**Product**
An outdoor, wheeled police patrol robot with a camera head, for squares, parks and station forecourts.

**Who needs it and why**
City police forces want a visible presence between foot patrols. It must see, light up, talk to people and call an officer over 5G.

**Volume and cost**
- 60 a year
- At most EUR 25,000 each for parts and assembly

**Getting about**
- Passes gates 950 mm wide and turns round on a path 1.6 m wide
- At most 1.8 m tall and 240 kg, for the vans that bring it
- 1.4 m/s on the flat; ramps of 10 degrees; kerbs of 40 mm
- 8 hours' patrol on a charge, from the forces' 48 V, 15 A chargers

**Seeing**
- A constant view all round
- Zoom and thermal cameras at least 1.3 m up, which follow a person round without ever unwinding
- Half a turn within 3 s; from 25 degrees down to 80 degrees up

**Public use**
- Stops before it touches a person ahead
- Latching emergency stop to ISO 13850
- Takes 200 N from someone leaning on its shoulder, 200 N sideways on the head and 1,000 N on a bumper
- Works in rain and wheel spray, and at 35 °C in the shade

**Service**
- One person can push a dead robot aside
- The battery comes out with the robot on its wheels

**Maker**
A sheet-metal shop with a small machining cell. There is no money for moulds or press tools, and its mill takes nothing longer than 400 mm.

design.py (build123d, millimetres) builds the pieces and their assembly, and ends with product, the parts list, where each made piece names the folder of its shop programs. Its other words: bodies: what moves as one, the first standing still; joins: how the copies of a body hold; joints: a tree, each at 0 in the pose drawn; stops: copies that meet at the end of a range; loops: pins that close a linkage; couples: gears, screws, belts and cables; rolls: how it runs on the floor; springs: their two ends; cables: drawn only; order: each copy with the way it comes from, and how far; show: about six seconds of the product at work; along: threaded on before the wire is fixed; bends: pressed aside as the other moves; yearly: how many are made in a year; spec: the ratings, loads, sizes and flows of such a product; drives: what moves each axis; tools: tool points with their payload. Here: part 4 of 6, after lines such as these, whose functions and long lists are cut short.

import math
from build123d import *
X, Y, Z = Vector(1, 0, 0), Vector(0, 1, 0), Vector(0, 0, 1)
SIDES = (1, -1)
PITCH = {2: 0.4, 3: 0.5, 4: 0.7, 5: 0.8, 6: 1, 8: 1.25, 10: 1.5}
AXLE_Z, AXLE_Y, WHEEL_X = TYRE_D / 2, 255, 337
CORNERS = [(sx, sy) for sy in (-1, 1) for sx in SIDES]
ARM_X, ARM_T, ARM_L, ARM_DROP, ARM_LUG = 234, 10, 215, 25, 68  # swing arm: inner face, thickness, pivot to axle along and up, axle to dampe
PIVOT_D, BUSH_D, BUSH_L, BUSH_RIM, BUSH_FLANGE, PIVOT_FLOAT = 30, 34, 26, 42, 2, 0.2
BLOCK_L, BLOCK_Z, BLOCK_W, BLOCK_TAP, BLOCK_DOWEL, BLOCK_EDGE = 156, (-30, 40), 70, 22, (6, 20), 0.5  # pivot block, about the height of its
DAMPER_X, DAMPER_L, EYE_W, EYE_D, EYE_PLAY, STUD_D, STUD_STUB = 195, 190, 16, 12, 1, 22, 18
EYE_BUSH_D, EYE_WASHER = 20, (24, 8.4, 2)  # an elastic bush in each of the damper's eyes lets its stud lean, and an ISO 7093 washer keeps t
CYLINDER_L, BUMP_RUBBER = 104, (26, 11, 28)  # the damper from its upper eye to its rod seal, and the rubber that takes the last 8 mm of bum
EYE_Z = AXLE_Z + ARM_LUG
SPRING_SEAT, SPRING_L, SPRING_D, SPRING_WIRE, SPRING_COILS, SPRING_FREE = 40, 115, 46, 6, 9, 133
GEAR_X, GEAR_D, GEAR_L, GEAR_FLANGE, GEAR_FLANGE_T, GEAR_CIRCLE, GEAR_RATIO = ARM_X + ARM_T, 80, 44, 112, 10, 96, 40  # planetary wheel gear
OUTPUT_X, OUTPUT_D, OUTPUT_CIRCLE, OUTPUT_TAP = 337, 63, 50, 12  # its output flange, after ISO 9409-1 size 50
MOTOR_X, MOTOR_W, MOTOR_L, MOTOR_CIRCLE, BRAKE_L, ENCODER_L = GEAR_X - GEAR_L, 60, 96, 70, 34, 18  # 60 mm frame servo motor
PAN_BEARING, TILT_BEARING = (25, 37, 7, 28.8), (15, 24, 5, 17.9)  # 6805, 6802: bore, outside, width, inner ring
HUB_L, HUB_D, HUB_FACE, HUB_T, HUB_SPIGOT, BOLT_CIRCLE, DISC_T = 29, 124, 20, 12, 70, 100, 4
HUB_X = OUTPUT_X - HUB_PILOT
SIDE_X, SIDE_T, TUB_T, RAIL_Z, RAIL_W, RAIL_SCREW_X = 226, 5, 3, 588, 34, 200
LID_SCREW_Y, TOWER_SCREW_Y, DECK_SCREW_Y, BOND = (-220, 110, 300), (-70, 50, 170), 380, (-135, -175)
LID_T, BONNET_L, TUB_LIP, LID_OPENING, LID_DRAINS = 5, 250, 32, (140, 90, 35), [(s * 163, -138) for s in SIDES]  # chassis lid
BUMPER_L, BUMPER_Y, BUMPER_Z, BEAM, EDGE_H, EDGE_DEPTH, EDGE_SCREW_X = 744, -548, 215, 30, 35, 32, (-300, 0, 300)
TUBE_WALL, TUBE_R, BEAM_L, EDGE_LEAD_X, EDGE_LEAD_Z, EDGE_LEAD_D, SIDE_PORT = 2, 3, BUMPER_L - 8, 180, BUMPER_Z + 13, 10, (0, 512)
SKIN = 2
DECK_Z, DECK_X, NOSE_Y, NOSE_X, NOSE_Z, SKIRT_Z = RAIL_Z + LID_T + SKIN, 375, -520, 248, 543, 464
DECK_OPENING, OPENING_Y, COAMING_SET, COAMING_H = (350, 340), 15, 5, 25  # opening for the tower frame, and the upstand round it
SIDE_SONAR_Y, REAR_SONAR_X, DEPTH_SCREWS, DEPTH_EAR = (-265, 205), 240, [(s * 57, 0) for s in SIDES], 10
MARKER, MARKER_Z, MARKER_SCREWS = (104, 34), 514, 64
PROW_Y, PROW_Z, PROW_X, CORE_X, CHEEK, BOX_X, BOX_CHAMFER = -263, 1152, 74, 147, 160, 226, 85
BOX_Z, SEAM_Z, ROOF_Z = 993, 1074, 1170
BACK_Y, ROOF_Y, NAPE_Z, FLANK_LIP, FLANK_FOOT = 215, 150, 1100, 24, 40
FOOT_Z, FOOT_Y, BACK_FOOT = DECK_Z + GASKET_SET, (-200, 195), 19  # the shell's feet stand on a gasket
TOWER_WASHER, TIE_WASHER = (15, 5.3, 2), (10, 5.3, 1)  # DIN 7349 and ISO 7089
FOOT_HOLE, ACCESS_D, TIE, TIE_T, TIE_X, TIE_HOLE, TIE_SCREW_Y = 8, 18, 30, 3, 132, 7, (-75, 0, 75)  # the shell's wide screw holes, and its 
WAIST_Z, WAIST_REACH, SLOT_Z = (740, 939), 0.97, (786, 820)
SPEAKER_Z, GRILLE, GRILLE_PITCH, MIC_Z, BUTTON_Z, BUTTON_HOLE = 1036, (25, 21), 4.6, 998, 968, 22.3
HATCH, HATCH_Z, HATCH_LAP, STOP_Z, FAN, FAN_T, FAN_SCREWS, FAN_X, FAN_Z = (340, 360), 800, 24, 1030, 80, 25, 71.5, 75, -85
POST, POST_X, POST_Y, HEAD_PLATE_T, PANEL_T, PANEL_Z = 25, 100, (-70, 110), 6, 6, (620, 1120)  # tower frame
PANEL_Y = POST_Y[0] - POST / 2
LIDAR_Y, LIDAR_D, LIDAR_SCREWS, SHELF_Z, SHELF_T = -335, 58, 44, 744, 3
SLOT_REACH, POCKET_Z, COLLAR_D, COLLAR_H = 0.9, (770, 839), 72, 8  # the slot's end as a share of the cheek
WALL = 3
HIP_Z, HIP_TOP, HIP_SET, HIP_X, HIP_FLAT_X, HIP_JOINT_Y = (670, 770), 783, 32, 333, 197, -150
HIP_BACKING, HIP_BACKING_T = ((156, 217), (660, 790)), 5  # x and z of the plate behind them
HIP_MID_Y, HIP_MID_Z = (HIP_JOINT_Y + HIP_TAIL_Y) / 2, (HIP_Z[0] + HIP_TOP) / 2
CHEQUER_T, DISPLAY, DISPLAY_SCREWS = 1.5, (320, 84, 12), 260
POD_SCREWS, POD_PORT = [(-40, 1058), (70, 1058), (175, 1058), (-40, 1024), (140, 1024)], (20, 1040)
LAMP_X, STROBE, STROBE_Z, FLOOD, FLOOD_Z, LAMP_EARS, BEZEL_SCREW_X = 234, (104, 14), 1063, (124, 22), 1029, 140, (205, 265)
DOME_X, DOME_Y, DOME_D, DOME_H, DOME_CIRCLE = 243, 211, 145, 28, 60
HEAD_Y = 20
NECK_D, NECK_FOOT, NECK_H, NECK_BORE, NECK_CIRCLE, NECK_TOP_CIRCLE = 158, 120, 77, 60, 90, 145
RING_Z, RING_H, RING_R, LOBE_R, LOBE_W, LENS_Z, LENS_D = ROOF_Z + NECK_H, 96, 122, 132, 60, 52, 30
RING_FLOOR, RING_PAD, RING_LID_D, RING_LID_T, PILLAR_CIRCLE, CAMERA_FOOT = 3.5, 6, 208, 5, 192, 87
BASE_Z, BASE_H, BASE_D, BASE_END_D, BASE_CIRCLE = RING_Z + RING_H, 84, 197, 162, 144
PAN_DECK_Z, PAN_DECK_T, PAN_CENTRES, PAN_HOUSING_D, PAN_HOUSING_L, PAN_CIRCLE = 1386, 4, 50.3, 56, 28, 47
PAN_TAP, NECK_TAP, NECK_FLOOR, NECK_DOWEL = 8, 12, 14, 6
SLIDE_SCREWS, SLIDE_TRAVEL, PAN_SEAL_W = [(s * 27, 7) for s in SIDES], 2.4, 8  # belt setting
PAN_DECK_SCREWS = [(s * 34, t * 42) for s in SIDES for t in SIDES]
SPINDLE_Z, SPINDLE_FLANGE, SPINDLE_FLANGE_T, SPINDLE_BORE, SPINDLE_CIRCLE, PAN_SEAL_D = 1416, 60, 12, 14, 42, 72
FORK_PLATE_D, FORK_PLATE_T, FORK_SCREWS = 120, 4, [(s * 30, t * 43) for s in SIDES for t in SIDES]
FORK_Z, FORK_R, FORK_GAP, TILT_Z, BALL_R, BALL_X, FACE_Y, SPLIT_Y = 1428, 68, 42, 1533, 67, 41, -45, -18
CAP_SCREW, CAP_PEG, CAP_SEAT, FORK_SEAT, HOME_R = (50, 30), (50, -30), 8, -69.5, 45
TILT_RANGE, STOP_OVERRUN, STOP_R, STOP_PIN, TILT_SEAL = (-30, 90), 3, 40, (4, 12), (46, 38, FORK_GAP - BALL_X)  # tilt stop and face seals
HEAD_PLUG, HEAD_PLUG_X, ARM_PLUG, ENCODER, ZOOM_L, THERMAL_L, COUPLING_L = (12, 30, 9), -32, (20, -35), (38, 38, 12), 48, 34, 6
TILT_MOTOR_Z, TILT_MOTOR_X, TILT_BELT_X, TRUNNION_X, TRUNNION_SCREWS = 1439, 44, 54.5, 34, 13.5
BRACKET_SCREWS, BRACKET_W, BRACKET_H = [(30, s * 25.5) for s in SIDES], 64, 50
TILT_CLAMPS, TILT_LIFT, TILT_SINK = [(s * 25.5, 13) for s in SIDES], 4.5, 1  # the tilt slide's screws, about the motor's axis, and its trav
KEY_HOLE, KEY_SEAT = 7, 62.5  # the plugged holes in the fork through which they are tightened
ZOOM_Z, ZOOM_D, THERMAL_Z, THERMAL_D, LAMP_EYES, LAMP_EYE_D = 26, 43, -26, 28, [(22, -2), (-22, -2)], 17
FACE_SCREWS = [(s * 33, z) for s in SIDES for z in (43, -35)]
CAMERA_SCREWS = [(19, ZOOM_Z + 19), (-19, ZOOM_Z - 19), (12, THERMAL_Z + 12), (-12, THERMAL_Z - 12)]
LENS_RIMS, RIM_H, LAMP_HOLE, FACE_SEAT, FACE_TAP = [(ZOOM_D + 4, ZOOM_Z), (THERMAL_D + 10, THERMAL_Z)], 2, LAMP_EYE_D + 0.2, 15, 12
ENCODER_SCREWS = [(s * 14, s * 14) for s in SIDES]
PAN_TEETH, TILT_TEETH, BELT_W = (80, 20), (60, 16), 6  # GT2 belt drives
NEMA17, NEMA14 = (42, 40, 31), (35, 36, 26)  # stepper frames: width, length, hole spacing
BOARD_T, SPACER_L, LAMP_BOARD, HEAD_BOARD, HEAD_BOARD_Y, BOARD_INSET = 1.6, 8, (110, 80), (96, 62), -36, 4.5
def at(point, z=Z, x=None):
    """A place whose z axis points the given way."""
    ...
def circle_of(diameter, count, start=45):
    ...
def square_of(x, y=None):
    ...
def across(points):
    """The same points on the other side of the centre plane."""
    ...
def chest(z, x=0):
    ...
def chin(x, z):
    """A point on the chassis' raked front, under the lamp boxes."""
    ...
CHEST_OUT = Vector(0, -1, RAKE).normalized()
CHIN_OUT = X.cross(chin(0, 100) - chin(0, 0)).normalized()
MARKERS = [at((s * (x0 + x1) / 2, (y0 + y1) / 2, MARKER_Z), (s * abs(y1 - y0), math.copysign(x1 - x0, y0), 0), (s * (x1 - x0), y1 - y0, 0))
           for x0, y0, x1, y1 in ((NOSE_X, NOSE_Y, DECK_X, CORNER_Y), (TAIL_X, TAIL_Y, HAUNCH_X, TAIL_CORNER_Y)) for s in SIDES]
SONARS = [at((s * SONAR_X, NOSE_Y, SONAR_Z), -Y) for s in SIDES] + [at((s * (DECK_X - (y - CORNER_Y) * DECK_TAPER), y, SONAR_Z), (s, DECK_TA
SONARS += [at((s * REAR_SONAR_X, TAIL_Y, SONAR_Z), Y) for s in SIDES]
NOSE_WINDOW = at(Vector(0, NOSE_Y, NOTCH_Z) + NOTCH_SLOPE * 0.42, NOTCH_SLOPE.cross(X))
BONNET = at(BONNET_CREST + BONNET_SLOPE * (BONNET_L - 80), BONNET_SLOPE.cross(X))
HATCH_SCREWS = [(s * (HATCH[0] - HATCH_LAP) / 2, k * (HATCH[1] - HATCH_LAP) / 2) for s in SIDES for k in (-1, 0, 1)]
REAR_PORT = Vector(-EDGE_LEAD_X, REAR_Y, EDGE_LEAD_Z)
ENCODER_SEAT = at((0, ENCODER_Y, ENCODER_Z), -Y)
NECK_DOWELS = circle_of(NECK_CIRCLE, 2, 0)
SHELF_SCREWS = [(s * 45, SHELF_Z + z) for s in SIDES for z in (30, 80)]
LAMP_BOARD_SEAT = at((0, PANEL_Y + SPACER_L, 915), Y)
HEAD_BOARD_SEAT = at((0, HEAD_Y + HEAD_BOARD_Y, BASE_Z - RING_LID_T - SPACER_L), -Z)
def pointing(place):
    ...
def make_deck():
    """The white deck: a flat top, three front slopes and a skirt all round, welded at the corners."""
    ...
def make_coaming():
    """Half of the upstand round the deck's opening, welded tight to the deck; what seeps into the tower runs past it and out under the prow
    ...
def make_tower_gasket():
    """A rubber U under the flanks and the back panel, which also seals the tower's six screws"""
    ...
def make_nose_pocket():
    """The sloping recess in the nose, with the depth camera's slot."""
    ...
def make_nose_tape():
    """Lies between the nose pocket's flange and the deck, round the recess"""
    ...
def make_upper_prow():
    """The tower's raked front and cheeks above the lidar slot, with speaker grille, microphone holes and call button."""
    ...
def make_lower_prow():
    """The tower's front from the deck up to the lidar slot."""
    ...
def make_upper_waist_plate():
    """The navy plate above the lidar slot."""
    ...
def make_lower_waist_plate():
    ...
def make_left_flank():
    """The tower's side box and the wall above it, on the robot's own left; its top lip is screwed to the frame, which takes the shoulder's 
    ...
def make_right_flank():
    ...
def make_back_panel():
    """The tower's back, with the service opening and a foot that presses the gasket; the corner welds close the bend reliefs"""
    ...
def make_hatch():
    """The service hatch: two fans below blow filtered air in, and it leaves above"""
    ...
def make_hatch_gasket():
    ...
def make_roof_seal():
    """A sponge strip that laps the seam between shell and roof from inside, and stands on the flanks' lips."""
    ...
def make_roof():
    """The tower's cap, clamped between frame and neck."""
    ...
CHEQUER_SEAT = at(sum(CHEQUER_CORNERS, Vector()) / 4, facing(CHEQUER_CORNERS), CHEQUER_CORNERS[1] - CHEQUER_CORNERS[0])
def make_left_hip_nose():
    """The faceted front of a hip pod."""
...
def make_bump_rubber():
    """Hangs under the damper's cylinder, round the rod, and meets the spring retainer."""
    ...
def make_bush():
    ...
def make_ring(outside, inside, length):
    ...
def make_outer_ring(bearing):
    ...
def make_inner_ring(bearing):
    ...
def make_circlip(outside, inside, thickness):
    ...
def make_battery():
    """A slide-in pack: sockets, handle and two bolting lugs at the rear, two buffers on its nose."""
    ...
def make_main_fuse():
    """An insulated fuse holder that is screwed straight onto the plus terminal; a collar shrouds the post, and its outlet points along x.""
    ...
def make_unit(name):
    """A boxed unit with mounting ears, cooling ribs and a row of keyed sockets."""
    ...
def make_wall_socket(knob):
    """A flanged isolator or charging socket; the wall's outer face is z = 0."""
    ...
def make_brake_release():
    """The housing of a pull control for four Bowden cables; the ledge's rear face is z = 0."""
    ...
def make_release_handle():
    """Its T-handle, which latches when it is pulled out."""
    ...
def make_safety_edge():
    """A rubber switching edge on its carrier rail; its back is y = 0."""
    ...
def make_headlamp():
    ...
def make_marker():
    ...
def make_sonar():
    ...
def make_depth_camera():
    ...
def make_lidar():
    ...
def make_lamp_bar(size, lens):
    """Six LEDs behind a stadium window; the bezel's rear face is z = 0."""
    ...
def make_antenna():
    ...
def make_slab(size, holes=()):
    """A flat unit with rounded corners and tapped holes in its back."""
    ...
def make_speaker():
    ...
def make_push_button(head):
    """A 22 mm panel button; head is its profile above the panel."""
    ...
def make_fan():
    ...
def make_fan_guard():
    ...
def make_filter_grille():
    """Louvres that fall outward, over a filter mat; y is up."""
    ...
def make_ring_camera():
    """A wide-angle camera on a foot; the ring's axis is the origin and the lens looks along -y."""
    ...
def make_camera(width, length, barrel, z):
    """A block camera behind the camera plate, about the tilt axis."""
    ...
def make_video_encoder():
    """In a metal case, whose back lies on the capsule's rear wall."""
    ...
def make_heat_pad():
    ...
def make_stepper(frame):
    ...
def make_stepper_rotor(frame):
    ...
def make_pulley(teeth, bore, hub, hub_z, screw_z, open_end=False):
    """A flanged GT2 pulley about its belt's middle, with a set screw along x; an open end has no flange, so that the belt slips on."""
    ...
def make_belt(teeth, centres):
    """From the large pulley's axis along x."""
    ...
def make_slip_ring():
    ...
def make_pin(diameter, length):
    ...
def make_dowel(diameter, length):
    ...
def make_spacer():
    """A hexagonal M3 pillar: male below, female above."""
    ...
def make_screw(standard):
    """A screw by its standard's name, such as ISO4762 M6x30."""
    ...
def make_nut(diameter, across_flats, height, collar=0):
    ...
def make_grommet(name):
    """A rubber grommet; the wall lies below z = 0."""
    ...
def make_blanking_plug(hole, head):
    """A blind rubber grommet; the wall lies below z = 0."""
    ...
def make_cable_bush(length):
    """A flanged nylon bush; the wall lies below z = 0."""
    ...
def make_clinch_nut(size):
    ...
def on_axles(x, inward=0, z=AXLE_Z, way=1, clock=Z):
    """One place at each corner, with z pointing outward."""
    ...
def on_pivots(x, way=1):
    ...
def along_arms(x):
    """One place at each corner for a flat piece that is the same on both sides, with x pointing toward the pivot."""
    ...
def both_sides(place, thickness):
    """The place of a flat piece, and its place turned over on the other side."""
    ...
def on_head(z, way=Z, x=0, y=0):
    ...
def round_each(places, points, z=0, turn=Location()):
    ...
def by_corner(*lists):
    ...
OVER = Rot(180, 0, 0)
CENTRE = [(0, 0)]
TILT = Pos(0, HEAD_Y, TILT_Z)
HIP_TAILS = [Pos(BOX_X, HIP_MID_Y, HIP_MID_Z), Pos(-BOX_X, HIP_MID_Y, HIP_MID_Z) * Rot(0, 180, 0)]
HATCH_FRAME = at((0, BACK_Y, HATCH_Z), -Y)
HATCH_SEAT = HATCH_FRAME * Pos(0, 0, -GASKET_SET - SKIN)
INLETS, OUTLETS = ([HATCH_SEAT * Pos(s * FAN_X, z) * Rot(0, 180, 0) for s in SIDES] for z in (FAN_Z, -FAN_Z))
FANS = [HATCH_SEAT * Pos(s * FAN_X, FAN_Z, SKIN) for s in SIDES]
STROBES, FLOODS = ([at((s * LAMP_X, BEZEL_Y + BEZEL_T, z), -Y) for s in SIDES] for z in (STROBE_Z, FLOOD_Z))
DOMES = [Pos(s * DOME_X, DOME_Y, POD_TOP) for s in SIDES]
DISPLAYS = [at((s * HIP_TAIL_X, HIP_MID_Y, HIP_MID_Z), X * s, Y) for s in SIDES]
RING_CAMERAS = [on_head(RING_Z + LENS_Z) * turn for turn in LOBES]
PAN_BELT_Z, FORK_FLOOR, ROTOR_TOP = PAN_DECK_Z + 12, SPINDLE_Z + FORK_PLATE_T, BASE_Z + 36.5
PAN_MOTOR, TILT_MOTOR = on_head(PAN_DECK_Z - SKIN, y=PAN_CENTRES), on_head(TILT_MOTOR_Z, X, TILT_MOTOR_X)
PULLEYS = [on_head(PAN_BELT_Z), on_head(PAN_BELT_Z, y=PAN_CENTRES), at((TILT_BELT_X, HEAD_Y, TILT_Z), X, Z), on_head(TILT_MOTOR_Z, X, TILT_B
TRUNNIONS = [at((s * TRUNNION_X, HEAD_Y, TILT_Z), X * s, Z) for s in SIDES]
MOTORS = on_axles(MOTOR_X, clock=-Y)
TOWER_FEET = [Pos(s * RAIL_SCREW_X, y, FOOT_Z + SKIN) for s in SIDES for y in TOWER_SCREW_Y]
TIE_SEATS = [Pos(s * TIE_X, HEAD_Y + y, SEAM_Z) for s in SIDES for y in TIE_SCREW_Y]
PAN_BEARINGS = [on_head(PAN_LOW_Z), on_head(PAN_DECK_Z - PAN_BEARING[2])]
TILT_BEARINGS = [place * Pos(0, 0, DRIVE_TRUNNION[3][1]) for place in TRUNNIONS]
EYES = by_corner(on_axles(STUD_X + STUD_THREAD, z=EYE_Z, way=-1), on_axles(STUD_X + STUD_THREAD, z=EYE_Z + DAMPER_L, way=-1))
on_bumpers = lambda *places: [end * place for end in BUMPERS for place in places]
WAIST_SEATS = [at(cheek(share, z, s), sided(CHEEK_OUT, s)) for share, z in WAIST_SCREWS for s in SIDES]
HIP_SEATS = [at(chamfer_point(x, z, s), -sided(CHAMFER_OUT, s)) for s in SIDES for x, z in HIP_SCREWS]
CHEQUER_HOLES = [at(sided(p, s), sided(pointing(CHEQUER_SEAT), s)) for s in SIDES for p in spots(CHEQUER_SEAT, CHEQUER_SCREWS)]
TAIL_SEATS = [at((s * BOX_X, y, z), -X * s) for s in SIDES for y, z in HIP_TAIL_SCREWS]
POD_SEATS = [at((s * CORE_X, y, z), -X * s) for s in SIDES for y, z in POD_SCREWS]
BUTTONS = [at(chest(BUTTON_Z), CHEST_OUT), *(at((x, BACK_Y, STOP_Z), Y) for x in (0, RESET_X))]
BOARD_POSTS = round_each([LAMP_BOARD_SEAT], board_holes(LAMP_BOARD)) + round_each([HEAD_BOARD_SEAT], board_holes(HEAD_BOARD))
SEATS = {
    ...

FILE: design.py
    "Pivot pin": on_pivots(PIN_X), "Pivot washer": on_pivots(PIN_X, -1), "Pivot screw": on_pivots(PIN_X - 3, -1),
    "Swing arm": along_arms(ARM_X + ARM_T / 2),
    "Arm stud": on_axles(STUD_X, z=EYE_Z), "Frame stud": on_axles(STUD_X, z=EYE_Z + DAMPER_L),
    "Damper body": [Pos(sx * DAMPER_X, sy * AXLE_Y, EYE_Z + DAMPER_L) for sx, sy in CORNERS],
    "Bump rubber": [Pos(sx * DAMPER_X, sy * AXLE_Y, EYE_Z + DAMPER_L - CYLINDER_L) for sx, sy in CORNERS],
    "Damper rod": [Pos(sx * DAMPER_X, sy * AXLE_Y, EYE_Z) for sx, sy in CORNERS],
    "Coil spring": [Pos(sx * DAMPER_X, sy * AXLE_Y, EYE_Z + SPRING_SEAT) for sx, sy in CORNERS],
    "Spring retainer": [Pos(sx * DAMPER_X, sy * AXLE_Y, EYE_Z + SPRING_SEAT) for sx, sy in CORNERS],
    "Eye bush": round_each(EYES, CENTRE, -EYE_W - EYE_PLAY / 2), "Damper washer": EYES, "Damper nut": round_each(EYES, CENTRE, EYE_WASHER[2]),
    "Gearbox": on_axles(GEAR_X), "Gearbox output": on_axles(GEAR_X), "Gearbox input": on_axles(GEAR_X, clock=-Y),
    "Gearbox screw": round_each(on_axles(GEAR_X), circle_of(GEAR_CIRCLE, 6, 30), GEAR_FLANGE_T),
    "Wheel motor": MOTORS, "Wheel motor rotor": MOTORS, "Motor screw": round_each(MOTORS, circle_of(MOTOR_CIRCLE, 4), -7, OVER),
    "Wheel hub": on_axles(HUB_X), "Hub screw": round_each(on_axles(HUB_X), circle_of(OUTPUT_CIRCLE, 8), HUB_WELL_Z),
    "Rim": on_axles(WHEEL_X), "Tyre": on_axles(WHEEL_X), "Hub cap": on_axles(HUB_X + CAP_Z),
    "Wheel bolt": round_each(on_axles(HUB_X + CAP_Z), circle_of(BOLT_CIRCLE, 4)),

    "Chassis lid": [Pos(0, 0, RAIL_Z)], "Lid screw": [Pos(s * RAIL_SCREW_X, y, RAIL_Z + LID_T) for s in SIDES for y in LID_SCREW_Y],
    "Post": [Pos(s * POST_X, y, RAIL_Z + LID_T) for y in POST_Y for s in SIDES],
    "Frame tie": [at((s * (POST_X + POST / 2), HEAD_Y, SEAM_Z - SKIN - TIE_T), -Y * s, X * s) for s in SIDES],
    "Tie nut": round_each(TIE_SEATS, CENTRE, -SKIN - TIE_T, OVER), "Tie washer": TIE_SEATS, "Tie screw": round_each(TIE_SEATS, CENTRE, TIE_WASHER[2]),
    "Head plate": [on_head(ROOF_Z - SKIN - HEAD_PLATE_T)], "Equipment panel": [at((0, PANEL_Y, 0), -Y)],
    "Lamp board": [LAMP_BOARD_SEAT], "Head board": [HEAD_BOARD_SEAT],
    "Board pillar": round_each(BOARD_POSTS, CENTRE, -SPACER_L), "Board screw": round_each(BOARD_POSTS, CENTRE, BOARD_T),
    "Shelf screw": [at((x, PANEL_Y - PANEL_T - SHELF_T, z), -Y) for x, z in SHELF_SCREWS],
    "Lidar": [Pos(0, LIDAR_Y, SHELF_Z + SHELF_T)], "Lidar collar": [Pos(0, LIDAR_Y, SLOT_Z[0] - WALL)], "Lidar screw": round_each([Pos(0, LIDAR_Y, SHELF_Z)], square_of(LIDAR_SCREWS), 0, OVER),

    "Sonar": SONARS, "Marker lamp": MARKERS, "Marker screw": round_each(MARKERS, [(s * MARKER_SCREWS / 2, 0) for s in SIDES], -SKIN, OVER),
    "Depth camera": [NOSE_WINDOW], "Depth screw": round_each([NOSE_WINDOW], DEPTH_SCREWS, -DEPTH_EAR - 2, OVER), "Deck screw": [Pos(s * RAIL_SCREW_X, DECK_SCREW_Y, DECK_Z) for s in SIDES],
    "Coaming": [Pos(0, OPENING_Y, DECK_Z) * Rot(0, 0, turn) for turn in (0, 180)], "Tower gasket": [Pos(0, 0, DECK_Z)],
    "Bond screw": [Pos(*BOND, DECK_Z)], "Tower washer": TOWER_FEET, "Tower screw": round_each(TOWER_FEET, CENTRE, TOWER_WASHER[2]), "Blanking plug": round_each(TOWER_FEET, CENTRE, BOX_Z - FOOT_Z - SKIN),
    "Back panel": [at((0, BACK_Y, 0), -Y)], "Hatch": [HATCH_SEAT], "Hatch gasket": [HATCH_FRAME * Pos(0, 0, -SKIN)],
    "Hatch nut": round_each([HATCH_FRAME], HATCH_SCREWS, SKIN), "Hatch screw": round_each([HATCH_SEAT], HATCH_SCREWS, 0, OVER),
    "Fan": FANS, "Fan guard": round_each(FANS, CENTRE, FAN_T), "Inlet filter": INLETS, "Outlet filter": OUTLETS,
    "Fan screw": round_each(INLETS, square_of(FAN_SCREWS), WALL), "Grille screw": round_each(OUTLETS, square_of(FAN_SCREWS), WALL),
    "Fan nut": round_each(FANS, square_of(FAN_SCREWS), FAN_T + 2) + round_each(OUTLETS, square_of(FAN_SCREWS), -SKIN, OVER),
    "Waist nut": round_each(WAIST_SEATS, CENTRE, -SKIN, OVER), "Waist screw": round_each(WAIST_SEATS, CENTRE, SKIN),
    "Call button": BUTTONS[:1], "Stop button": BUTTONS[1:2], "Reset button": BUTTONS[2:], "Button nut": round_each(BUTTONS, CENTRE, -SKIN, OVER),
    "Speaker": [at(chest(SPEAKER_Z) - CHEST_OUT * SKIN, -CHEST_OUT)], "Microphone": [at(chest(MIC_Z) - CHEST_OUT * SKIN, -CHEST_OUT)],
    "Hip nut": round_each(HIP_SEATS, CENTRE, -SKIN, OVER), "Hip screw": round_each(HIP_SEATS, CENTRE, SKIN + HIP_BACKING_T),
    "Chequer plate": both_sides(CHEQUER_SEAT, CHEQUER_T), "Hip backing": both_sides(BACKING_SEAT, HIP_BACKING_T),
    "Chequer nut": round_each(CHEQUER_HOLES, CENTRE, -SKIN, OVER), "Chequer screw": round_each(CHEQUER_HOLES, CENTRE, CHEQUER_T),
    "Hip buffer": [at((s * HIP_X, HIP_JOINT_Y - 66, sum(HIP_Z) / 2), X * s, Y) for s in SIDES],
    "Hip tail": HIP_TAILS, "Tail nut": round_each(TAIL_SEATS, CENTRE, -SKIN, OVER), "Tail screw": round_each(TAIL_SEATS, CENTRE, SKIN),
    "Side display": DISPLAYS, "Display screw": round_each(DISPLAYS, [(s * DISPLAY_SCREWS / 2, 0) for s in SIDES], -SKIN, OVER),
    "Shoulder nut": round_each(POD_SEATS, CENTRE, -SKIN, OVER), "Shoulder screw": round_each(POD_SEATS, CENTRE, SKIN),
    "Red strobe": STROBES[:1], "Blue strobe": STROBES[1:], "Floodlight": FLOODS,
    "Lamp screw": round_each(by_corner(STROBES, FLOODS), [(s * LAMP_EARS / 2, 0) for s in SIDES], -10, OVER),
    "Bezel screw": [at((s * x, BEZEL_SCREW_Y, POD_FLOOR), -Z) for s in SIDES for x in BEZEL_SCREW_X],
    "Antenna": DOMES, "Antenna gasket": DOMES, "Antenna screw": round_each(DOMES, circle_of(DOME_CIRCLE, 3, 90), -SKIN, OVER),

    "Beam grommet": on_bumpers(at((EDGE_LEAD_X, BUMPER_Y + BEAM / 2, BUMPER_Z), Y)), "Chin grommet": [at(chin(EDGE_LEAD_X, EDGE_LEAD_Z), CHIN_OUT), at(REAR_PORT, Y)],
    "Wall grommet": [at((s * BOX_X, HIP_MID_Y, HIP_MID_Z), X * s) for s in SIDES],
    "Lid grommet": [on_head(BASE_Z, x=s * 50, y=12) for s in SIDES] + [BONNET] + [at((s * SIDE_X, *SIDE_PORT), X * s) for s in SIDES],
    "Lamp grommet": round_each([on_head(TILT_Z, -Y, y=SPLIT_Y)], LAMP_EYES, SKIN), "Trunnion bush": [TRUNNIONS[1] * Pos(0, 0, CABLE_TRUNNION[-2][1])],
    "Lid bush": [on_head(BASE_Z - RING_LID_T, -Z)], "Plate bush": [on_head(FORK_FLOOR)], "Port grommet": [at((s * (CORE_X - SKIN), *POD_PORT), -X * s) for s in SIDES],

    "Neck": [on_head(ROOF_Z)], "Neck dowel": round_each([on_head(ROOF_Z - SKIN - HEAD_PLATE_T)], NECK_DOWELS), "Neck screw": round_each([on_head(ROOF_Z - SKIN - HEAD_PLATE_T)], circle_of(NECK_CIRCLE, 4), 0, OVER),
    "Camera ring": [on_head(RING_Z)], "Ring screw": round_each([on_head(RING_Z)], circle_of(NECK_TOP_CIRCLE, 6, 0), RING_PAD),
    "Ring camera": RING_CAMERAS, "Ring camera screw": round_each(RING_CAMERAS, [(s * 10, -CAMERA_FOOT) for s in SIDES], -16),
    "Ring window": [place * at((0, 2 - LOBE_R, 0), -Y) for place in RING_CAMERAS],
    "Ring lid": [on_head(BASE_Z - RING_LID_T)], "Pillar screw": round_each([on_head(RING_Z)], circle_of(PILLAR_CIRCLE, 3, 0), 6, OVER),
    "Head base": [on_head(BASE_Z)], "Base screw": round_each([on_head(BASE_Z)], circle_of(BASE_CIRCLE, 4), -RING_LID_T, OVER),
    "Slip ring": [on_head(BASE_Z)], "Slip ring rotor": [on_head(BASE_Z + 4.5)], "Rotor coupling": [on_head(ROTOR_TOP - COUPLING_L)], "Slip ring screw": round_each([on_head(BASE_Z)], [(s * 9, 0) for s in SIDES], 2),
    "Pan deck": [on_head(PAN_DECK_Z)], "Pan deck screw": round_each([on_head(PAN_DECK_Z)], PAN_DECK_SCREWS, 0, OVER),
    "Pan housing": [on_head(PAN_DECK_Z - PAN_HOUSING_L)], "Pan housing screw": round_each([on_head(PAN_DECK_Z)], circle_of(PAN_CIRCLE, 4), PAN_DECK_T),
    "Pan bearing outer": PAN_BEARINGS, "Pan bearing inner": PAN_BEARINGS, "Pan spacer": [on_head(PAN_LOW_Z + PAN_BEARING[2])], "Pan inner spacer": [on_head(PAN_LOW_Z + PAN_BEARING[2])],
    "Pan spindle": [on_head(SPINDLE_Z - SPINDLE_L)], "Spindle circlip": [on_head(PAN_LOW_Z - CLIP_T)], "Pan seal": [on_head(SPINDLE_Z - SPINDLE_FLANGE_T)],
    "Pan motor": [PAN_MOTOR], "Pan motor rotor": [PAN_MOTOR], "Pan motor screw": round_each([PAN_MOTOR], square_of(NEMA17[2]), SKIN),
    "Motor slide": [PAN_MOTOR], "Slide screw": round_each([PAN_MOTOR], SLIDE_SCREWS, 0, OVER),
    "Pan pulley": PULLEYS[:1], "Pan pinion": PULLEYS[1:2], "Tilt pulley": PULLEYS[2:3], "Tilt pinion": PULLEYS[3:],
    "Pulley set screw": [PULLEYS[0] * at((PAN_BEARING[0] / 2 + 10, 0, 0), X), PULLEYS[2] * at((TILT_BEARING[0] / 2 + 10, 0, 0), X)],
    "Pinion set screw": [place * at((6.5, 0, -6.3), X) for place in PULLEYS[1::2]],
    "Pan belt": [at((0, HEAD_Y, PAN_BELT_Z), Z, Y)], "Tilt belt": [at((TILT_BELT_X, HEAD_Y, TILT_Z), X, -Z)],
    "Home sensor": [on_head(SPINDLE_Z - 15.5, y=-HOME_R), on_head(TILT_Z - HOME_R, -X, -FORK_GAP)],
    "Home magnet": [on_head(SPINDLE_Z, -Z, y=-HOME_R), on_head(TILT_Z - HOME_R, X, -BALL_X)],
    "Fork plate": [on_head(SPINDLE_Z)], "Spindle screw": round_each([on_head(FORK_FLOOR)], circle_of(SPINDLE_CIRCLE, 4)),
    "Motor bracket": [on_head(FORK_FLOOR)], "Tilt slide": [TILT_MOTOR], "Clamp screw": round_each([TILT_MOTOR], TILT_CLAMPS, SKIN), "Clamp nut": round_each([TILT_MOTOR], TILT_CLAMPS, -SKIN, OVER),
    "Fork plug": round_each([TILT_MOTOR], TILT_CLAMPS, KEY_SEAT - TILT_MOTOR_X),
    "Bracket nut": round_each([on_head(SPINDLE_Z)], BRACKET_SCREWS, 0, OVER), "Bracket screw": round_each([on_head(FORK_FLOOR)], BRACKET_SCREWS, SKIN),
    "Tilt motor": [TILT_MOTOR], "Tilt motor rotor": [TILT_MOTOR], "Tilt motor screw": round_each([TILT_MOTOR], square_of(NEMA14[2]), SKIN),
    "Fork": [TILT], "Fork screw": round_each([TILT], FORK_SCREWS, FORK_SEAT), "Fork nut": round_each([on_head(SPINDLE_Z)], FORK_SCREWS, 0, OVER),
    "Fork cap": [TILT], "Cable cap": [TILT], "Cap screw": round_each([TILT], [CAP_SCREW, *across([CAP_SCREW])], CAP_SEAT),
    "Head plug": [on_head(FORK_FLOOR, x=HEAD_PLUG_X), on_head(TILT_Z + ARM_PLUG[1], -X, -FORK_GAP - WALL, ARM_PLUG[0])],
    "Tilt seal": [on_head(TILT_Z, -X * s, s * FORK_GAP) for s in SIDES], "Stop pin": [on_head(TILT_Z, -X, FORK_GAP + WALL - 0.5, STOP_R)],
    "Video encoder": [TILT * ENCODER_SEAT], "Encoder screw": round_each([TILT * ENCODER_SEAT], ENCODER_SCREWS, ENCODER[2] / 2),
    "Heat pad": [on_head(TILT_Z + ZOOM_Z + 10, Y, y=SPLIT_Y + ZOOM_L)],
    "Tilt bearing outer": TILT_BEARINGS, "Tilt bearing inner": TILT_BEARINGS,
    "Drive trunnion": TRUNNIONS[:1], "Cable trunnion": TRUNNIONS[1:], "Trunnion screw": round_each(TRUNNIONS, [(s * TRUNNION_SCREWS, 0) for s in SIDES], BALL_X - TRUNNION_X),
    "Capsule face": [TILT], "Capsule back": [TILT], "Zoom camera": [TILT], "Thermal camera": [TILT],
    "Camera plate": [on_head(TILT_Z, -Y, y=SPLIT_Y)], "Camera screw": round_each([on_head(TILT_Z, -Y, y=SPLIT_Y)], CAMERA_SCREWS, SKIN),
    "Face screw": round_each([on_head(TILT_Z, -Y, y=SPLIT_Y)], FACE_SCREWS, FACE_SEAT),
    "Zoom window": [on_head(TILT_Z + ZOOM_Z, -Y, y=FACE_Y)], "Thermal window": [on_head(TILT_Z + THERMAL_Z, -Y, y=FACE_Y)],
    "Light sensor": [on_head(TILT_Z + LAMP_EYES[0][1], Y, y=FACE_Y)],
    "Infrared lamp": [on_head(TILT_Z + z, Y, x, FACE_Y - 0.5) for x, z in LAMP_EYES],
}

# Standard screws by their job. A machine screw without a locking nut goes in with medium threadlocker.
SCREWS = {
    "Headlamp screw": "ISO4762 M4x12", "Plate screw": "ISO7380 M5x6", "Door screw": "ISO7380 M5x12", "Front screw": "ISO7380 M5x10", "Belly screw": "ISO7380 M6x12", "Curtain screw": "ISO7380 M4x8", "Edge screw": "ISO4762 M5x12", "Bumper bolt": "ISO4017 M8x25", "Battery bolt": "ISO4762 M6x10", "Tray screw": "ISO4762 M5x12",
    "Tray unit screw": "ISO4762 M4x10", "Panel unit screw": "ISO4762 M4x10", "Socket screw": "ISO7380 M4x14", "Pivot screw": "ISO4762 M8x20", "Motor screw": "ISO4762 M4x16", "Gearbox screw": "ISO4762 M6x20", "Hub screw": "ISO4762 M6x20",
    "Wheel bolt": "ISO4017 M10x16", "Lid screw": "ISO10642 M5x12", "Board screw": "ISO4762 M3x6", "Shelf screw": "ISO4762 M5x8", "Lidar screw": "ISO4762 M4x10", "Marker screw": "ISO4762 M4x8",
    "Deck screw": "ISO7380 M5x12", "Bond screw": "ISO4762 M4x8", "Tower screw": "ISO4762 M5x20", "Tie screw": "ISO4762 M5x10", "Hatch screw": "ISO7380 M4x10", "Fan screw": "ISO7380 M4x40", "Grille screw": "ISO7380 M4x12", "Depth screw": "TAPPING 2.9x9.5", "Waist screw": "ISO7380 M3x8", "Hip screw": "ISO4762 M4x12",
    "Chequer screw": "ISO7380 M3x6", "Tail screw": "ISO4762 M5x8", "Display screw": "ISO4762 M4x10", "Shoulder screw": "ISO4762 M5x8", "Lamp screw": "TAPPING 2.9x9.5", "Bezel screw": "TAPPING 3.5x9.5",
    "Antenna screw": "ISO4762 M4x8", "Neck screw": "ISO4762 M6x20", "Ring screw": "ISO4762 M5x14", "Ring camera screw": "TAPPING 2.9x9.5", "Pillar screw": "ISO4762 M5x90", "Base screw": "TAPPING 4.2x16",
    "Slip ring screw": "ISO4762 M3x6", "Pan deck screw": "TAPPING 3.5x13", "Pan housing screw": "ISO10642 M3x10", "Pan motor screw": "ISO4762 M3x6", "Slide screw": "ISO4762 M3x6", "Pulley set screw": "ISO4026 M3x10",
    "Pinion set screw": "ISO4026 M3x4", "Spindle screw": "ISO10642 M4x12", "Bracket screw": "ISO7380 M3x8", "Tilt motor screw": "ISO4762 M3x6", "Fork screw": "ISO4762 M4x50", "Cap screw": "TAPPING 2.9x16",
    "Trunnion screw": "ISO10642 M3x8", "Camera screw": "ISO4762 M2x6", "Face screw": "ISO4762 M3x25",
    "Encoder screw": "ISO4762 M3x10", "Clamp screw": "ISO4762 M3x6", "Block screw": "ISO4017 M8x25", "Release screw": "ISO4762 M4x10", "Fuse screw": "ISO4762 M8x20"}


def seated(name, piece=None):
    """The copies of a piece in their seats; screws are drawn from their standard's name."""
    piece = piece or make_screw(SCREWS[name])
    return [seat * piece for seat in SEATS[name]]


if __name__ == "__main__":
    assembly = Compound(children=[
        *seated("Tub", make_tub()),  # Tub
        *seated("Left side plate", make_left_side_plate()),  # Left side plate
        *seated("Right side plate", make_right_side_plate()),  # Right side plate
        *seated("Pivot wall", make_pivot_wall()),  # Pivot wall
        *seated("Ledge", make_ledge()),  # Ledge
        *seated("Rear ledge", make_rear_ledge()),  # Rear ledge
        *seated("Runner", make_runner()),  # Runner
        *seated("Lamp box", make_lamp_box()),  # Lamp box
        *seated("Headlamp", make_headlamp()),  # Headlamp
        *seated("Bumper beam", make_bumper_beam()),  # Bumper beam
        *seated("Bumper arm", make_bumper_arm()),  # Bumper arm
        *seated("Safety edge", make_safety_edge()),  # Safety edge
        *seated("Bumper nut", make_nut(8, 13, 6.8, 2.4)),  # Bumper nut
        *seated("Battery", make_battery()),  # Battery
        *seated("Power tray", make_power_tray()),  # Power tray
        *seated("Motor driver", make_unit("Motor driver")),  # Motor driver
        *seated("Vehicle controller", make_unit("Vehicle controller")),  # Vehicle controller
        *seated("Safety relay", make_unit("Safety relay")),  # Safety relay
        *seated("Converter", make_unit("Converter")),  # Converter
        *seated("Contactor", make_unit("Contactor")),  # Contactor
        *seated("Main fuse", make_main_fuse()),  # Main fuse
        *seated("Branch fuse", make_unit("Branch fuse")),  # Branch fuse
        *seated("Brake resistor", make_unit("Brake resistor")),  # Brake resistor
        *seated("Fuse block", make_unit("Fuse block")),  # Fuse block
        *seated("Isolator", make_wall_socket(knob=True)),  # Isolator
        *seated("Charging socket", make_wall_socket(knob=False)),  # Charging socket
        *seated("Brake release", make_brake_release()),  # Brake release
        *seated("Release handle", make_release_handle()),  # Release handle
        *seated("Pivot block", make_pivot_block()),  # Pivot block
        *seated("Block dowel", make_dowel(*BLOCK_DOWEL)),  # Block dowel
        *seated("Pivot bush", make_bush()),  # Pivot bush
        *seated("Pivot pin", make_pivot_pin()),  # Pivot pin
        *seated("Pivot washer", make_ring(BUSH_RIM, 8.4, 3)),  # Pivot washer
        *seated("Swing arm", make_swing_arm()),  # Swing arm
        *seated("Arm stud", make_arm_stud()),  # Arm stud
        *seated("Frame stud", make_frame_stud()),  # Frame stud
        *seated("Damper body", make_damper_body()),  # Damper body
        *seated("Damper rod", make_damper_rod()),  # Damper rod
        *seated("Bump rubber", make_bump_rubber()),  # Bump rubber
        *seated("Coil spring", make_coil_spring()),  # Coil spring
        *seated("Spring retainer", make_spring_retainer()),  # Spring retainer
        *seated("Eye bush", make_ring(EYE_BUSH_D, EYE_D, EYE_W)),  # Eye bush
        *seated("Damper washer", make_ring(*EYE_WASHER)),  # Damper washer
        *seated("Damper nut", make_nut(8, 13, 6.8, 2.4)),  # Damper nut
        *seated("Gearbox", make_gearbox()),  # Gearbox
        *seated("Gearbox output", make_gearbox_output()),  # Gearbox output
        *seated("Gearbox input", make_gearbox_input()),  # Gearbox input
        *seated("Wheel motor", make_motor()),  # Wheel motor
        *seated("Wheel motor rotor", make_motor_rotor()),  # Wheel motor rotor
        *seated("Wheel hub", make_wheel_hub()),  # Wheel hub
        *seated("Rim", make_rim()),  # Rim
        *seated("Tyre", make_tyre()),  # Tyre
        *seated("Hub cap", make_hub_cap()),  # Hub cap
        *seated("Chassis lid", make_chassis_lid()),  # Chassis lid
        *seated("Post", make_post()),  # Post

        *seated("Frame tie", make_frame_tie()),  # Frame tie
        *seated("Tie nut", make_clinch_nut(5)),  # Tie nut
        *seated("Tie washer", make_ring(*TIE_WASHER)),  # Tie washer
        *seated("Head plate", make_head_plate()),  # Head plate
        *seated("Equipment panel", make_equipment_panel()),  # Equipment panel
        *seated("Computer", make_unit("Computer")),  # Computer
        *seated("Network switch", make_unit("Network switch")),  # Network switch
        *seated("Router", make_unit("Router")),  # Router
        *seated("Position receiver", make_unit("Position receiver")),  # Position receiver
        *seated("Lamp board", make_lamp_board()),  # Lamp board
        *seated("Board pillar", make_spacer()),  # Board pillar
        *seated("Lidar shelf", make_lidar_shelf()),  # Lidar shelf
        *seated("Lidar screen", make_lidar_screen()),  # Lidar screen
        *seated("Screen tape", make_screen_tape()),  # Screen tape
        *seated("Lidar", make_lidar()),  # Lidar
        *seated("Lidar collar", make_ring(COLLAR_D, LIDAR_D - 2, COLLAR_H)),  # Lidar collar
        *seated("Deck", make_deck()),  # Deck
        *seated("Coaming", make_coaming()),  # Coaming
        *seated("Tower gasket", make_tower_gasket()),  # Tower gasket
        *seated("Nose pocket", make_nose_pocket()),  # Nose pocket
        *seated("Nose tape", make_nose_tape()),  # Nose tape
        *seated("Depth camera", make_depth_camera()),  # Depth camera
        *seated("Sonar", make_sonar()),  # Sonar
        *seated("Marker lamp", make_marker()),  # Marker lamp
        *seated("Upper prow", make_upper_prow()),  # Upper prow
        *seated("Lower prow", make_lower_prow()),  # Lower prow
        *seated("Upper waist plate", make_upper_waist_plate()),  # Upper waist plate
        *seated("Lower waist plate", make_lower_waist_plate()),  # Lower waist plate
        *seated("Waist nut", make_clinch_nut(3)),  # Waist nut
        *seated("Left flank", make_left_flank()),  # Left flank
        *seated("Right flank", make_right_flank()),  # Right flank
        *seated("Back panel", make_back_panel()),  # Back panel
        *seated("Tower washer", make_ring(*TOWER_WASHER)),  # Tower washer
        *seated("Blanking plug", make_blanking_plug(ACCESS_D, 2)),  # Blanking plug
        *seated("Hatch", make_hatch()),  # Hatch
        *seated("Hatch gasket", make_hatch_gasket()),  # Hatch gasket
        *seated("Hatch nut", make_clinch_nut(4)),  # Hatch nut
        *seated("Fan", make_fan()),  # Fan
        *seated("Roof", make_roof()),  # Roof
        *seated("Roof seal", make_roof_seal()),  # Roof seal
        *seated("Call button", make_push_button([(31, 0), (31, 1), (26, 3), (21, 3), (20, 2), (19, 3.5), (0, 3.5)])),  # Call button
        *seated("Stop button", make_push_button([(30, 0), (30, 10), (18, 10), (18, 18), (40, 18), (40, 24), (28, 30), (0, 31)])),  # Stop button
        *seated("Reset button", make_push_button([(30, 0), (30, 10), (24, 10), (23, 8), (0, 8)])),  # Reset button
        *seated("Button nut", make_nut(22, 27, 4)),  # Button nut
        *seated("Speaker", make_speaker()),  # Speaker
        *seated("Microphone", make_pin(12, 6)),  # Microphone
        *seated("Left hip nose", make_left_hip_nose()),  # Left hip nose
        *seated("Right hip nose", make_right_hip_nose()),  # Right hip nose
        *seated("Left hip floor", make_left_hip_floor()),  # Left hip floor
        *seated("Right hip floor", make_right_hip_floor()),  # Right hip floor
        *seated("Hip nut", make_clinch_nut(4)),  # Hip nut
        *seated("Hip backing", make_hip_backing()),  # Hip backing
        *seated("Chequer nut", make_clinch_nut(3)),  # Chequer nut
        *seated("Chequer plate", make_chequer_plate()),  # Chequer plate
        *seated("Hip buffer", make_slab((44, 70, 12))),  # Hip buffer
        *seated("Hip tail", make_hip_tail()),  # Hip tail
        *seated("Tail nut", make_clinch_nut(5)),  # Tail nut
        *seated("Side display", make_slab(DISPLAY, [(s * DISPLAY_SCREWS / 2, 0) for s in SIDES])),  # Side display
        *seated("Left shoulder", make_left_shoulder()),  # Left shoulder
        *seated("Right shoulder", make_right_shoulder()),  # Right shoulder
        *seated("Left shoulder floor", make_left_shoulder_floor()),  # Left shoulder floor
        *seated("Right shoulder floor", make_right_shoulder_floor()),  # Right shoulder floor
        *seated("Shoulder nut", make_clinch_nut(5)),  # Shoulder nut
        *seated("Left bezel", make_left_bezel()),  # Left bezel
        *seated("Right bezel", make_right_bezel()),  # Right bezel
        *seated("Red strobe", make_lamp_bar(STROBE, 12)),  # Red strobe
        *seated("Blue strobe", make_lamp_bar(STROBE, 12)),  # Blue strobe
        *seated("Floodlight", make_lamp_bar(FLOOD, 18)),  # Floodlight
        *seated("Antenna", make_antenna()),  # Antenna
        *seated("Antenna gasket", make_ring(DOME_D + 1, DOME_D - 8, 4)),  # Antenna gasket
        *seated("Neck", make_neck()),  # Neck
        *seated("Neck dowel", make_dowel(NECK_DOWEL, 20)),  # Neck dowel
        *seated("Camera ring", make_camera_ring()),  # Camera ring
        *seated("Ring camera", make_ring_camera()),  # Ring camera
        *seated("Ring window", make_pin(LENS_D, 2)),  # Ring window
        *seated("Ring lid", make_ring_lid()),  # Ring lid
        *seated("Head board", make_head_board()),  # Head board
        *seated("Head base", make_head_base()),  # Head base
        *seated("Slip ring", make_slip_ring()),  # Slip ring
        *seated("Slip ring rotor", turned([(0, 0), (9.5, 0), (9.5, 22.3), (7, 22.3), (7, 32), (0, 32)])),  # Slip ring rotor
        *seated("Rotor coupling", make_ring(SPINDLE_BORE + 0.5, 6.7, COUPLING_L)),  # Rotor coupling
        *seated("Pan deck", make_pan_deck()),  # Pan deck
        *seated("Pan housing", make_pan_housing()),  # Pan housing
        *seated("Pan bearing outer", make_outer_ring(PAN_BEARING)),  # Pan bearing outer
        *seated("Pan bearing inner", make_inner_ring(PAN_BEARING)),  # Pan bearing inner
        *seated("Pan spacer", make_pan_spacer()),  # Pan spacer
        *seated("Pan inner spacer", make_pan_inner_spacer()),  # Pan inner spacer
        *seated("Pan spindle", make_pan_spindle()),  # Pan spindle
        *seated("Spindle circlip", make_circlip(31, 23.9, CLIP_T)),  # Spindle circlip
        *seated("Pan seal", make_ring(PAN_SEAL_D, SPINDLE_FLANGE, PAN_SEAL_W)),  # Pan seal
        *seated("Pan motor", make_stepper(NEMA17)),  # Pan motor
        *seated("Pan motor rotor", make_stepper_rotor(NEMA17)),  # Pan motor rotor
        *seated("Pan pulley", make_pulley(PAN_TEETH[0], 25, 28.5, (-12, 6), 0)),  # Pan pulley
        *seated("Pan pinion", make_pulley(PAN_TEETH[1], 5, 14, (-9, -4), -6.3)),  # Pan pinion
        *seated("Pan belt", make_belt(PAN_TEETH, PAN_CENTRES)),  # Pan belt
        *seated("Home sensor", make_pin(6, 12)),  # Home sensor
        *seated("Home magnet", make_pin(6, 2)),  # Home magnet
        *seated("Fork plate", make_fork_plate()),  # Fork plate
        *seated("Motor bracket", make_motor_bracket()),  # Motor bracket
        *seated("Tilt motor", make_stepper(NEMA14)),  # Tilt motor
        *seated("Tilt motor rotor", make_stepper_rotor(NEMA14)),  # Tilt motor rotor
        *seated("Tilt pulley", make_pulley(TILT_TEETH[0], 15, 17.5, (-7, -4), 0, open_end=True)),  # Tilt pulley
        *seated("Tilt pinion", make_pulley(TILT_TEETH[1], 5, 13, (-8.2, -4), -6.3)),  # Tilt pinion
        *seated("Tilt belt", make_belt(TILT_TEETH, TILT_Z - TILT_MOTOR_Z)),  # Tilt belt
        *seated("Fork", make_fork()),  # Fork
        *seated("Fork cap", make_fork_cap()),  # Fork cap
        *seated("Cable cap", make_cable_cap()),  # Cable cap
        *seated("Fork nut", make_clinch_nut(4)),  # Fork nut
        *seated("Head plug", make_slab(HEAD_PLUG)),  # Head plug
        *seated("Tilt seal", make_ring(*TILT_SEAL)),  # Tilt seal
        *seated("Stop pin", make_dowel(*STOP_PIN)),  # Stop pin
        *seated("Tilt bearing outer", make_outer_ring(TILT_BEARING)),  # Tilt bearing outer
        *seated("Tilt bearing inner", make_inner_ring(TILT_BEARING)),  # Tilt bearing inner
        *seated("Drive trunnion", make_drive_trunnion()),  # Drive trunnion
        *seated("Cable trunnion", make_cable_trunnion()),  # Cable trunnion
        *seated("Capsule face", make_capsule_face()),  # Capsule face
        *seated("Capsule back", make_capsule_back()),  # Capsule back
        *seated("Camera plate", make_camera_plate()),  # Camera plate
        *seated("Zoom camera", make_camera(44, ZOOM_L, ZOOM_D - 5, ZOOM_Z)),  # Zoom camera
        *seated("Thermal camera", make_camera(29, THERMAL_L, THERMAL_D - 5, THERMAL_Z)),  # Thermal camera
        *seated("Video encoder", make_video_encoder()),  # Video encoder
        *seated("Heat pad", make_heat_pad()),  # Heat pad
        *seated("Zoom window", make_pin(ZOOM_D, 2)),  # Zoom window
        *seated("Thermal window", make_pin(THERMAL_D, 2)),  # Thermal window
        *seated("Infrared lamp", make_pin(LAMP_EYE_D, 10)),  # Infrared lamp
        *seated("Beam grommet", make_grommet("Beam grommet")),  # Beam grommet
        *seated("Chin grommet", make_grommet("Chin grommet")),  # Chin grommet
        *seated("Wall grommet", make_grommet("Wall grommet")),  # Wall grommet
        *seated("Lid grommet", make_grommet("Lid grommet")),  # Lid grommet
        *seated("Port grommet", make_grommet("Port grommet")),  # Port grommet
        *seated("Lamp grommet", make_grommet("Lamp grommet")),  # Lamp grommet
        *seated("Trunnion bush", make_cable_bush(15)),  # Trunnion bush
        *seated("Belly plate", make_belly_plate()),  # Belly plate
        *seated("Lid bush", make_cable_bush(RING_LID_T)),  # Lid bush
        *seated("Plate bush", make_cable_bush(FORK_PLATE_T)),  # Plate bush
        *seated("Belly nut", make_clinch_nut(6)),  # Belly nut
        *seated("Rear door", make_rear_door()),  # Rear door
        *seated("Door gasket", make_door_gasket()),  # Door gasket
        *seated("Front panel", make_front_panel()),  # Front panel
        *seated("Tub nut", make_clinch_nut(5)),  # Tub nut
        *seated("Splash curtain", make_splash_curtain()),  # Splash curtain
        *seated("Curtain frame", make_curtain_frame()),  # Curtain frame
        *seated("Edge trim", make_edge_trim()),  # Edge trim
        *seated("Motor slide", make_motor_slide()),  # Motor slide
        *seated("Tilt slide", make_tilt_slide()),  # Tilt slide
        *seated("Clamp nut", make_clinch_nut(3)),  # Clamp nut
        *seated("Fork plug", make_blanking_plug(KEY_HOLE, 1)),  # Fork plug
        *seated("Bracket nut", make_clinch_nut(3)),  # Bracket nut
        *seated("Light sensor", make_pin(4.8, 6)),  # Light sensor
        *seated("Fan guard", make_fan_guard()),  # Fan guard
        *seated("Inlet filter", make_filter_grille()),  # Inlet filter
        *seated("Outlet filter", make_filter_grille()),  # Outlet filter
        *seated("Fan nut", make_nut(4, 7, 3.2, 1.8)),  # Fan nut
        *seated("Socket nut", make_nut(4, 7, 3.2, 1.8)),  # Socket nut
        *seated("Belly screw"),  # Belly screw
        *seated("Bond screw"),  # Bond screw
        *seated("Door screw"),  # Door screw
        *seated("Front screw"),  # Front screw
        *seated("Curtain screw"),  # Curtain screw
        *seated("Slide screw"),  # Slide screw
        *seated("Depth screw"),  # Depth screw
        *seated("Headlamp screw"),  # Headlamp screw
        *seated("Plate screw"),  # Plate screw
        *seated("Edge screw"),  # Edge screw
        *seated("Bumper bolt"),  # Bumper bolt
        *seated("Battery bolt"),  # Battery bolt
        *seated("Tray screw"),  # Tray screw
        *seated("Tray unit screw"),  # Tray unit screw
        *seated("Panel unit screw"),  # Panel unit screw
        *seated("Socket screw"),  # Socket screw
        *seated("Pivot screw"),  # Pivot screw
        *seated("Motor screw"),  # Motor screw
        *seated("Gearbox screw"),  # Gearbox screw
        *seated("Hub screw"),  # Hub screw
        *seated("Wheel bolt"),  # Wheel bolt
        *seated("Lid screw"),  # Lid screw
        *seated("Board screw"),  # Board screw
        *seated("Shelf screw"),  # Shelf screw
        *seated("Lidar screw"),  # Lidar screw
        *seated("Marker screw"),  # Marker screw
        *seated("Deck screw"),  # Deck screw
        *seated("Tower screw"),  # Tower screw
        *seated("Tie screw"),  # Tie screw
        *seated("Hatch screw"),  # Hatch screw
        *seated("Fan screw"),  # Fan screw
        *seated("Grille screw"),  # Grille screw
        *seated("Waist screw"),  # Waist screw
        *seated("Hip screw"),  # Hip screw
        *seated("Chequer screw"),  # Chequer screw
        *seated("Tail screw"),  # Tail screw
        *seated("Display screw"),  # Display screw
        *seated("Shoulder screw"),  # Shoulder screw
        *seated("Lamp screw"),  # Lamp screw
        *seated("Bezel screw"),  # Bezel screw
        *seated("Antenna screw"),  # Antenna screw
        *seated("Neck screw"),  # Neck screw
        *seated("Ring screw"),  # Ring screw
        *seated("Ring camera screw"),  # Ring camera screw
        *seated("Pillar screw"),  # Pillar screw
        *seated("Base screw"),  # Base screw
        *seated("Slip ring screw"),  # Slip ring screw
        *seated("Pan deck screw"),  # Pan deck screw
        *seated("Pan housing screw"),  # Pan housing screw
        *seated("Pan motor screw"),  # Pan motor screw
        *seated("Pulley set screw"),  # Pulley set screw
        *seated("Pinion set screw"),  # Pinion set screw
        *seated("Spindle screw"),  # Spindle screw
        *seated("Bracket screw"),  # Bracket screw
        *seated("Tilt motor screw"),  # Tilt motor screw
        *seated("Fork screw"),  # Fork screw
        *seated("Cap screw"),  # Cap screw
        *seated("Trunnion screw"),  # Trunnion screw
        *seated("Camera screw"),  # Camera screw
        *seated("Face screw"),  # Face screw
        *seated("Encoder screw"),  # Encoder screw
        *seated("Clamp screw"),  # Clamp screw
        *seated("Block screw"),  # Block screw
        *seated("Release screw"),  # Release screw
        *seated("Fuse screw"),  # Fuse screw
    ])


# ---------------------------------------------------------------- the product


def each(*names):
    return [f"{name}-{k + 1}" for name in names for k in range(len(SEATS[name]))]


def share(k, of, *names):
    """The copies that belong to one of several like places: a corner of four, a side of two."""
    return [copy for name in names for n in [len(SEATS[name]) // of] for copy in each(name)[k * n:(k + 1) * n]]


def seat_of(copy):
    name, _, number = copy.rpartition("-")
    return SEATS[name][int(number) - 1]


def numbers(vector):
    return [round(v, 4) for v in Vector(vector)]


def put(copies, way=None, travel=40):
    """Steps that bring copies in from the given way, or each along its own z axis (1, -1: from behind)."""
    ways = {}
    for copy in [copies] if isinstance(copies, str) else copies:
        ways.setdefault(tuple(numbers(way if isinstance(way, Vector) else pointing(seat_of(copy)) * (way or 1))), []).append(copy)
    return [{"put": group, "from": list(w), "travel": travel} for w, group in ways.items()]


def path(copies, *moves, **more):
    return [{"put": copies, "path": [numbers(m) for m in moves], **more}]


def group(name, first, *steps):
    return [{"group": name, "steps": [{"put": first if isinstance(first, list) else [first]}, *(s for more in steps for s in more)]}]


def tapped_holes(d, points, way, depth, pitch=None):
    pitch = pitch or PITCH[d]
    return {"threads": [{"male": False, "d": d, "pitch": pitch, "from": numbers(p), "to": numbers(Vector(p) + way * depth)} for p in points]}


def made(name, material, finish, **more):
    return {name: {"folder": name.lower().replace(" ", "_"), "material": material, "finish": finish, **more}}


def bought(what, finish, grams, *threads, **more):
    return {"bought": what, "finish": finish, "grams": grams, **({"threads": [t for some in threads for t in some["threads"]]} if threads else {}), **more}


WHITE, BLACK, DARK, LENS = "#f2f2f0 paint", "#141414 paint", "#1c1c1e plastic", "#0a0a0e plastic"
SHEET_AL, BAR_AL, STEEL = "aluminium 5052-H32", "aluminium 6061-T6", "mild steel S235"
PLATES, FLANKS, HIPS, HIP_FLOORS, SHOULDERS, SHOULDER_FLOORS = ((f"Left {what}", f"Right {what}") for what in ("side plate", "flank", "hip nose", "hip floor", "shoulder", "shoulder floor"))
FAMILIES = [
    (STEEL, BLACK, ("Tub", "Left side plate", "Right side plate", "Pivot wall", "Ledge", "Rear ledge", "Runner", "Lamp box", "Bumper arm", "Bumper beam", "Belly plate", "Rear door", "Front panel")),
    ("structural steel S355", BLACK, ("Swing arm", "Pivot pin", "Arm stud", "Frame stud")),
    ("steel C45", "zinc steel", ("Wheel hub",)), ("spring steel", BLACK, ("Coil spring",)),
    (SHEET_AL, WHITE, ("Deck", "Coaming", "Upper prow", "Lower prow", "Back panel", "Hatch", "Roof", "Hip tail", "Chequer plate", "Ring lid", *FLANKS, *HIPS, *HIP_FLOORS, *SHOULDERS, *SHOULDER_FLOORS)),
    (SHEET_AL, "#14284b paint", ("Upper waist plate", "Lower waist plate")), (SHEET_AL, BLACK, ("Lidar shelf", "Curtain frame", "Camera plate", "Equipment panel")),
    (SHEET_AL, "aluminium", ("Power tray", "Chassis lid", "Head plate", "Pan deck", "Fork plate", "Motor bracket", "Motor slide", "Tilt slide", "Hip backing")),
    ("rubber EPDM", "black rubber", ("Splash curtain", "Door gasket", "Hatch gasket", "Tower gasket")), ("aluminium 6063-T6", "aluminium", ("Post", "Frame tie")),
    (BAR_AL, WHITE, ("Neck", "Capsule face", "Capsule back")), (BAR_AL, "aluminium", ("Pivot block", "Pan housing", "Pan spacer", "Pan inner spacer", "Pan spindle", "Drive trunnion", "Cable trunnion")),
    ("PA12", WHITE, ("Nose pocket", "Left bezel", "Right bezel", "Camera ring", "Head base", "Fork", "Fork cap", "Cable cap")), ("PA12", BLACK, ("Lidar screen",)),
    ("FR4", "#1f6b3a plastic", ("Lamp board", "Head board"))]
GEARBOX = "planetary wheel gearbox, size 80, 40:1, 176 N m peak, IP65, output flange on tapered roller bearings for 5 kN and 250 N m"
SERVO, DAMPER = "brushless servo motor 48 V 600 W 3000 rpm, IP65, with hand-release spring brake and 1024-line encoder", "coil-over damper 190 mm, 40 mm stroke, with greased polyurethane eye bushes, bump rubber and inner rebound buffer"
RELEASE, GRILLE_FILTER = "latching pull control for four Bowden cables, 25 mm stroke, with interlock switch", "louvred filter grille for an 80 mm fan, IP54"
PAN_STEPPER, TILT_STEPPER, SLIP_RING = "stepper motor NEMA 17, 0.45 N m, 1.2 A", "stepper motor NEMA 14, 0.23 N m, 0.8 A", "capsule slip ring 12.4 mm, 18 ways of 2 A with Ethernet"
BUTTON_THREAD = {"threads": [{"male": True, "d": 22, "pitch": 1, "from": [0, 0, 0], "to": [0, 0, -14]}]}
set_screw = lambda bore, z, reach: tapped_holes(3, [(reach, 0, z)], -X, reach - bore / 2)
PIECES = {name: piece for material, finish, names in FAMILIES for n in names for name, piece in made(n, material, finish).items()}
PIECES |= {name: {"bought": standard} for name, standard in {
    **SCREWS, "Bumper nut": "ISO7040 M8", "Damper nut": "ISO7040 M8", "Tie washer": "ISO7089 M5", "Neck dowel": "ISO2338 6x20", "Block dowel": "ISO2338 6x20", "Stop pin": "ISO2338 4x12",
    "Waist nut": "CLINCH M3", "Hatch nut": "CLINCH M4", "Tail nut": "CLINCH M5", "Shoulder nut": "CLINCH M5", "Hip nut": "CLINCH M4", "Chequer nut": "CLINCH M3", "Bracket nut": "CLINCH M3", "Clamp nut": "CLINCH M3",
    "Tub nut": "CLINCH M5", "Belly nut": "CLINCH M6", "Fan nut": "ISO10511 M4", "Tie nut": "CLINCH M5", "Fork nut": "CLINCH M4", "Socket nut": "ISO10511 M4", "Home magnet": "MAGNET 6x2",
    **{f"{joint} bearing {ring}": f"BEARING {size}" for joint, size in (("Pan", 6805), ("Tilt", 6802)) for ring in ("outer", "inner")}}.items()}
